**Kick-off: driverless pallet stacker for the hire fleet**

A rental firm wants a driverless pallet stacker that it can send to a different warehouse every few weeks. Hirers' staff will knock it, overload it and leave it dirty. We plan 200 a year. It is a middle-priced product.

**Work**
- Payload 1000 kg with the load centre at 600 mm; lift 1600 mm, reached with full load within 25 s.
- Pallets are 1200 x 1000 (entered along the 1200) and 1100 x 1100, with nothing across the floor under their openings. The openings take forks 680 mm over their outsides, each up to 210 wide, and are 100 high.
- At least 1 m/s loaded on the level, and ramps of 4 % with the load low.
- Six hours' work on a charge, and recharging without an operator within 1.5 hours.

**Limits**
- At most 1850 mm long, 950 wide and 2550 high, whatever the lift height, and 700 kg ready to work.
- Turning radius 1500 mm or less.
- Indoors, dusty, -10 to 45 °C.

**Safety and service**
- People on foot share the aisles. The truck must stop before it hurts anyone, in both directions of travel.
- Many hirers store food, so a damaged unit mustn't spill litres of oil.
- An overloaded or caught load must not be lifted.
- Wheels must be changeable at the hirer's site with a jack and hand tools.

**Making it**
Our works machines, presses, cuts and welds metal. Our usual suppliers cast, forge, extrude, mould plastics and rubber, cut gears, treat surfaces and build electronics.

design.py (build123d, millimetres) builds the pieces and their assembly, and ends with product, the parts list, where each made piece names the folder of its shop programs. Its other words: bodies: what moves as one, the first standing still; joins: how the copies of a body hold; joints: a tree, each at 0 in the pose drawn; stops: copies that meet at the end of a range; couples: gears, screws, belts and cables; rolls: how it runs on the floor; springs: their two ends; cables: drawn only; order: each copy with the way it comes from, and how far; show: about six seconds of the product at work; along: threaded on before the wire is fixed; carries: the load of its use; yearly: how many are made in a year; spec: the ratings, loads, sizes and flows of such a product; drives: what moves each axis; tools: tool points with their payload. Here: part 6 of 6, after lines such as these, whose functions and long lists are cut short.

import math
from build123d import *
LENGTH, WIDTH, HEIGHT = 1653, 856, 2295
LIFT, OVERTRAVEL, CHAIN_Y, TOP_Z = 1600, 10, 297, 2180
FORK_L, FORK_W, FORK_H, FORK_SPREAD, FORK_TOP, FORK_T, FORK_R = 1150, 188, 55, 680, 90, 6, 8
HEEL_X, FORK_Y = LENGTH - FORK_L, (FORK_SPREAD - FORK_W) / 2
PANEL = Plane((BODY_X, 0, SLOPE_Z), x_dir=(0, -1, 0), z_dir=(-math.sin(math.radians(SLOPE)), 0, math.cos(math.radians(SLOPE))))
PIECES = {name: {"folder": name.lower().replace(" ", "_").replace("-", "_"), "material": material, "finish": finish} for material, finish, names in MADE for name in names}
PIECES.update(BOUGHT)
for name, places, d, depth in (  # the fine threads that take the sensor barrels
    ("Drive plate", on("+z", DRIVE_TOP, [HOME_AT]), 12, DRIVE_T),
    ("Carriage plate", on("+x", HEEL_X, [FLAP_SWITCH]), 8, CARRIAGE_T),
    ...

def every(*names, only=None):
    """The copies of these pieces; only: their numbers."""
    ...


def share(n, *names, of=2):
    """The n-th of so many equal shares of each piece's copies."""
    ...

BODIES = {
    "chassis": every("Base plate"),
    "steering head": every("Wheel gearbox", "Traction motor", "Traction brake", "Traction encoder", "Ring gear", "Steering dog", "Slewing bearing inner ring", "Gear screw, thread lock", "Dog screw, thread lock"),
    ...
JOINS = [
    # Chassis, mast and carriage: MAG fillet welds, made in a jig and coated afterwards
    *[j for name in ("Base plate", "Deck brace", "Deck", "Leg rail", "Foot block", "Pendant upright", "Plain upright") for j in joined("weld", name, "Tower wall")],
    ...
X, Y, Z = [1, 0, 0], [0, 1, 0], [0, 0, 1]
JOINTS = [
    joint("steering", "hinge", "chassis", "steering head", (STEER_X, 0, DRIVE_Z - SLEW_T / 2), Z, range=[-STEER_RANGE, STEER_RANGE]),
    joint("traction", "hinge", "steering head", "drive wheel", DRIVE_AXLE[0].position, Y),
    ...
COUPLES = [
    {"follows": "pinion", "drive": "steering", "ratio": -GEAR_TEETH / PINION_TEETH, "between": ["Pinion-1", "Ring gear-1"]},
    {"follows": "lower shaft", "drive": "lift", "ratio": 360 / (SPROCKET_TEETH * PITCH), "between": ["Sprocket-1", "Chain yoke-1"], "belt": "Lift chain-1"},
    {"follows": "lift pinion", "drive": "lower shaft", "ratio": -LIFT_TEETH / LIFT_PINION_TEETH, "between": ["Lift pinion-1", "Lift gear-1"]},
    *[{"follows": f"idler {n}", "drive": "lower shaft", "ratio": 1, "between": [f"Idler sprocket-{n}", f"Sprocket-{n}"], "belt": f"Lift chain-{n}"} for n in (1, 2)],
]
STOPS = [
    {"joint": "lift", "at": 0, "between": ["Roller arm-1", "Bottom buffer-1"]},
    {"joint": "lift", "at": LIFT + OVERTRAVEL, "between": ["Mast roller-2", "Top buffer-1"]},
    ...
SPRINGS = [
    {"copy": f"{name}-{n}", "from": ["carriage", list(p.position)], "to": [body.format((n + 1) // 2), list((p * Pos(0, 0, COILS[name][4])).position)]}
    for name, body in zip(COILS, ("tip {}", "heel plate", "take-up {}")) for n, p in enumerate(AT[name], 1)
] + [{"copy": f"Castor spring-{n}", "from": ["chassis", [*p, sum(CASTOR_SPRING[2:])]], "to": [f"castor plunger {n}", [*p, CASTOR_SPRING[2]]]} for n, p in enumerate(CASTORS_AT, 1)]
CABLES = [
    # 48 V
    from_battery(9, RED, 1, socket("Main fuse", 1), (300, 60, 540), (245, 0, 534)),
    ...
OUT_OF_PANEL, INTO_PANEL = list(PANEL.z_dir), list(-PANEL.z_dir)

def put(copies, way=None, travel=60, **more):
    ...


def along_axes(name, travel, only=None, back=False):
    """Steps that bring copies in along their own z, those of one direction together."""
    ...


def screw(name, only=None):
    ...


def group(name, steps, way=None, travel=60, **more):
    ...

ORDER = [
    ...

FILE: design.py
    *group("body shell", [
        put(["Shell"]), put(["Cover strap"], "+x", 420), put(["Cover post"], "+x", 350), put(["Shell lug", "Upper shell lug"], "+x", 140), put(["Panel rim"], "+z", 30), put(["Panel ledge"], INTO_PANEL, 10), put(["Top tie"], "-z", 30),
        put(["Charging block"], "-y", 30), put(["Charging bar"], "+y", 30), put(["Charging bar nut"], "-y", 15), *screw("Fitting screw"),
        put(["Rating plate"], "-y", 10), *screw("Rating plate screw"), put(["Bumper rail", "Bumper"], "-x", 420), *screw("Bumper screw, thread lock"),
    ], "-x", 450), *along_axes("Lug screw, thread lock", 340), *screw("Upper lug screw, thread lock"),
    put(["Speaker"], path=[[0, 0, 45], [0, 100, 0], [-320, 0, 0]]), *screw("Speaker screw"),
    put(["Battery"], "-x", 340), put(["Battery clamp-1"], "-x", 100), put(["Battery clamp-2"], path=[[-100, 0, 0], [0, 0, 500]]), *screw("Battery screw, thread lock"), *screw("Clamp screw, thread lock"),
    *group("control panel", [
        put(["Panel"]), put(["Touch screen", "Screen gasket", "Screen glass", "Panel latch", "Stop button guard"], OUT_OF_PANEL, 40), put(["Screen clamp", "Latch pawl"], INTO_PANEL, 40), *screw("Screen clamp screw"),
        put(["Reset button", "Start button", "Pause button", "Key switch", "Mode selector", "Emergency stop button body", "Emergency stop button"], OUT_OF_PANEL, 50), put(["Ring nut"], INTO_PANEL, 45),
    ], path=[list(PANEL.y_dir * 10), list(PANEL.z_dir * 200)]), *screw("Panel screw, thread lock"),
    put(["Service cover"], "-x", 120), *screw("Cover screw, thread lock"),
]

PAYLOAD, LOAD_CENTRE = 1000, 600

product = {
    "name": "Autonomous stacking forklift, a driverless mobile robot",
    "yearly": 200,
    "pieces": PIECES,
    "bodies": BODIES,
    "joins": JOINS,
    "joints": JOINTS,
    "couples": COUPLES,
    "stops": STOPS,
    "springs": SPRINGS,
    "cables": CABLES,
    "drives": [
        {"joint": "steering", "by": ["Steering reducer-1", "Steering output-1"], "rated": 105, "peak": 260, "speed": 60},
        {"joint": "traction", "by": ["Wheel gearbox-1", "Drive wheel-1"], "rated": 103, "peak": 260, "speed": 764, "brake": True},
        {"joint": "lift", "by": ["Lift gearbox-1", "Lift output-1"], "rated": 16000, "peak": 24000, "speed": 100, "brake": True},
    ],
    "tools": [{"on": "Fork-1", "at": [HEEL_X + LOAD_CENTRE, 0, FORK_TOP], "payload_kg": PAYLOAD}],
    "carries": [{"on": every("Fork"), "newtons": 9.81 * PAYLOAD}],
    "rolls": {
        "along": X,
        "wheels": [["traction", "Drive tyre-1"], *[[f"{j} {n}", *share(n, t)] for j, t in (("load wheel", "Load tyre"), ("castor wheels", "Castor tyre")) for n in (1, 2)]],
        "driven_by": "traction",
    },
    "order": ORDER,
    "show": [
        {"move": {"traction": 300}, "seconds": 1.2},
        {"move": {"lift": LIFT}, "seconds": 2},
        {"move": {"traction": 0}, "seconds": 1},
        {"move": {"steering": 70}, "seconds": 0.7},
        {"move": {"steering": -40}, "seconds": 0.8},
        {"move": {"steering": 0, "lift": 0}, "seconds": 1.8},
    ],
    "spec": {"size": [LENGTH, WIDTH, HEIGHT], "grams": 600000, "volts": 51.2, "watts": 470, "run_hours": 6, "celsius": [-10, 45]},
}
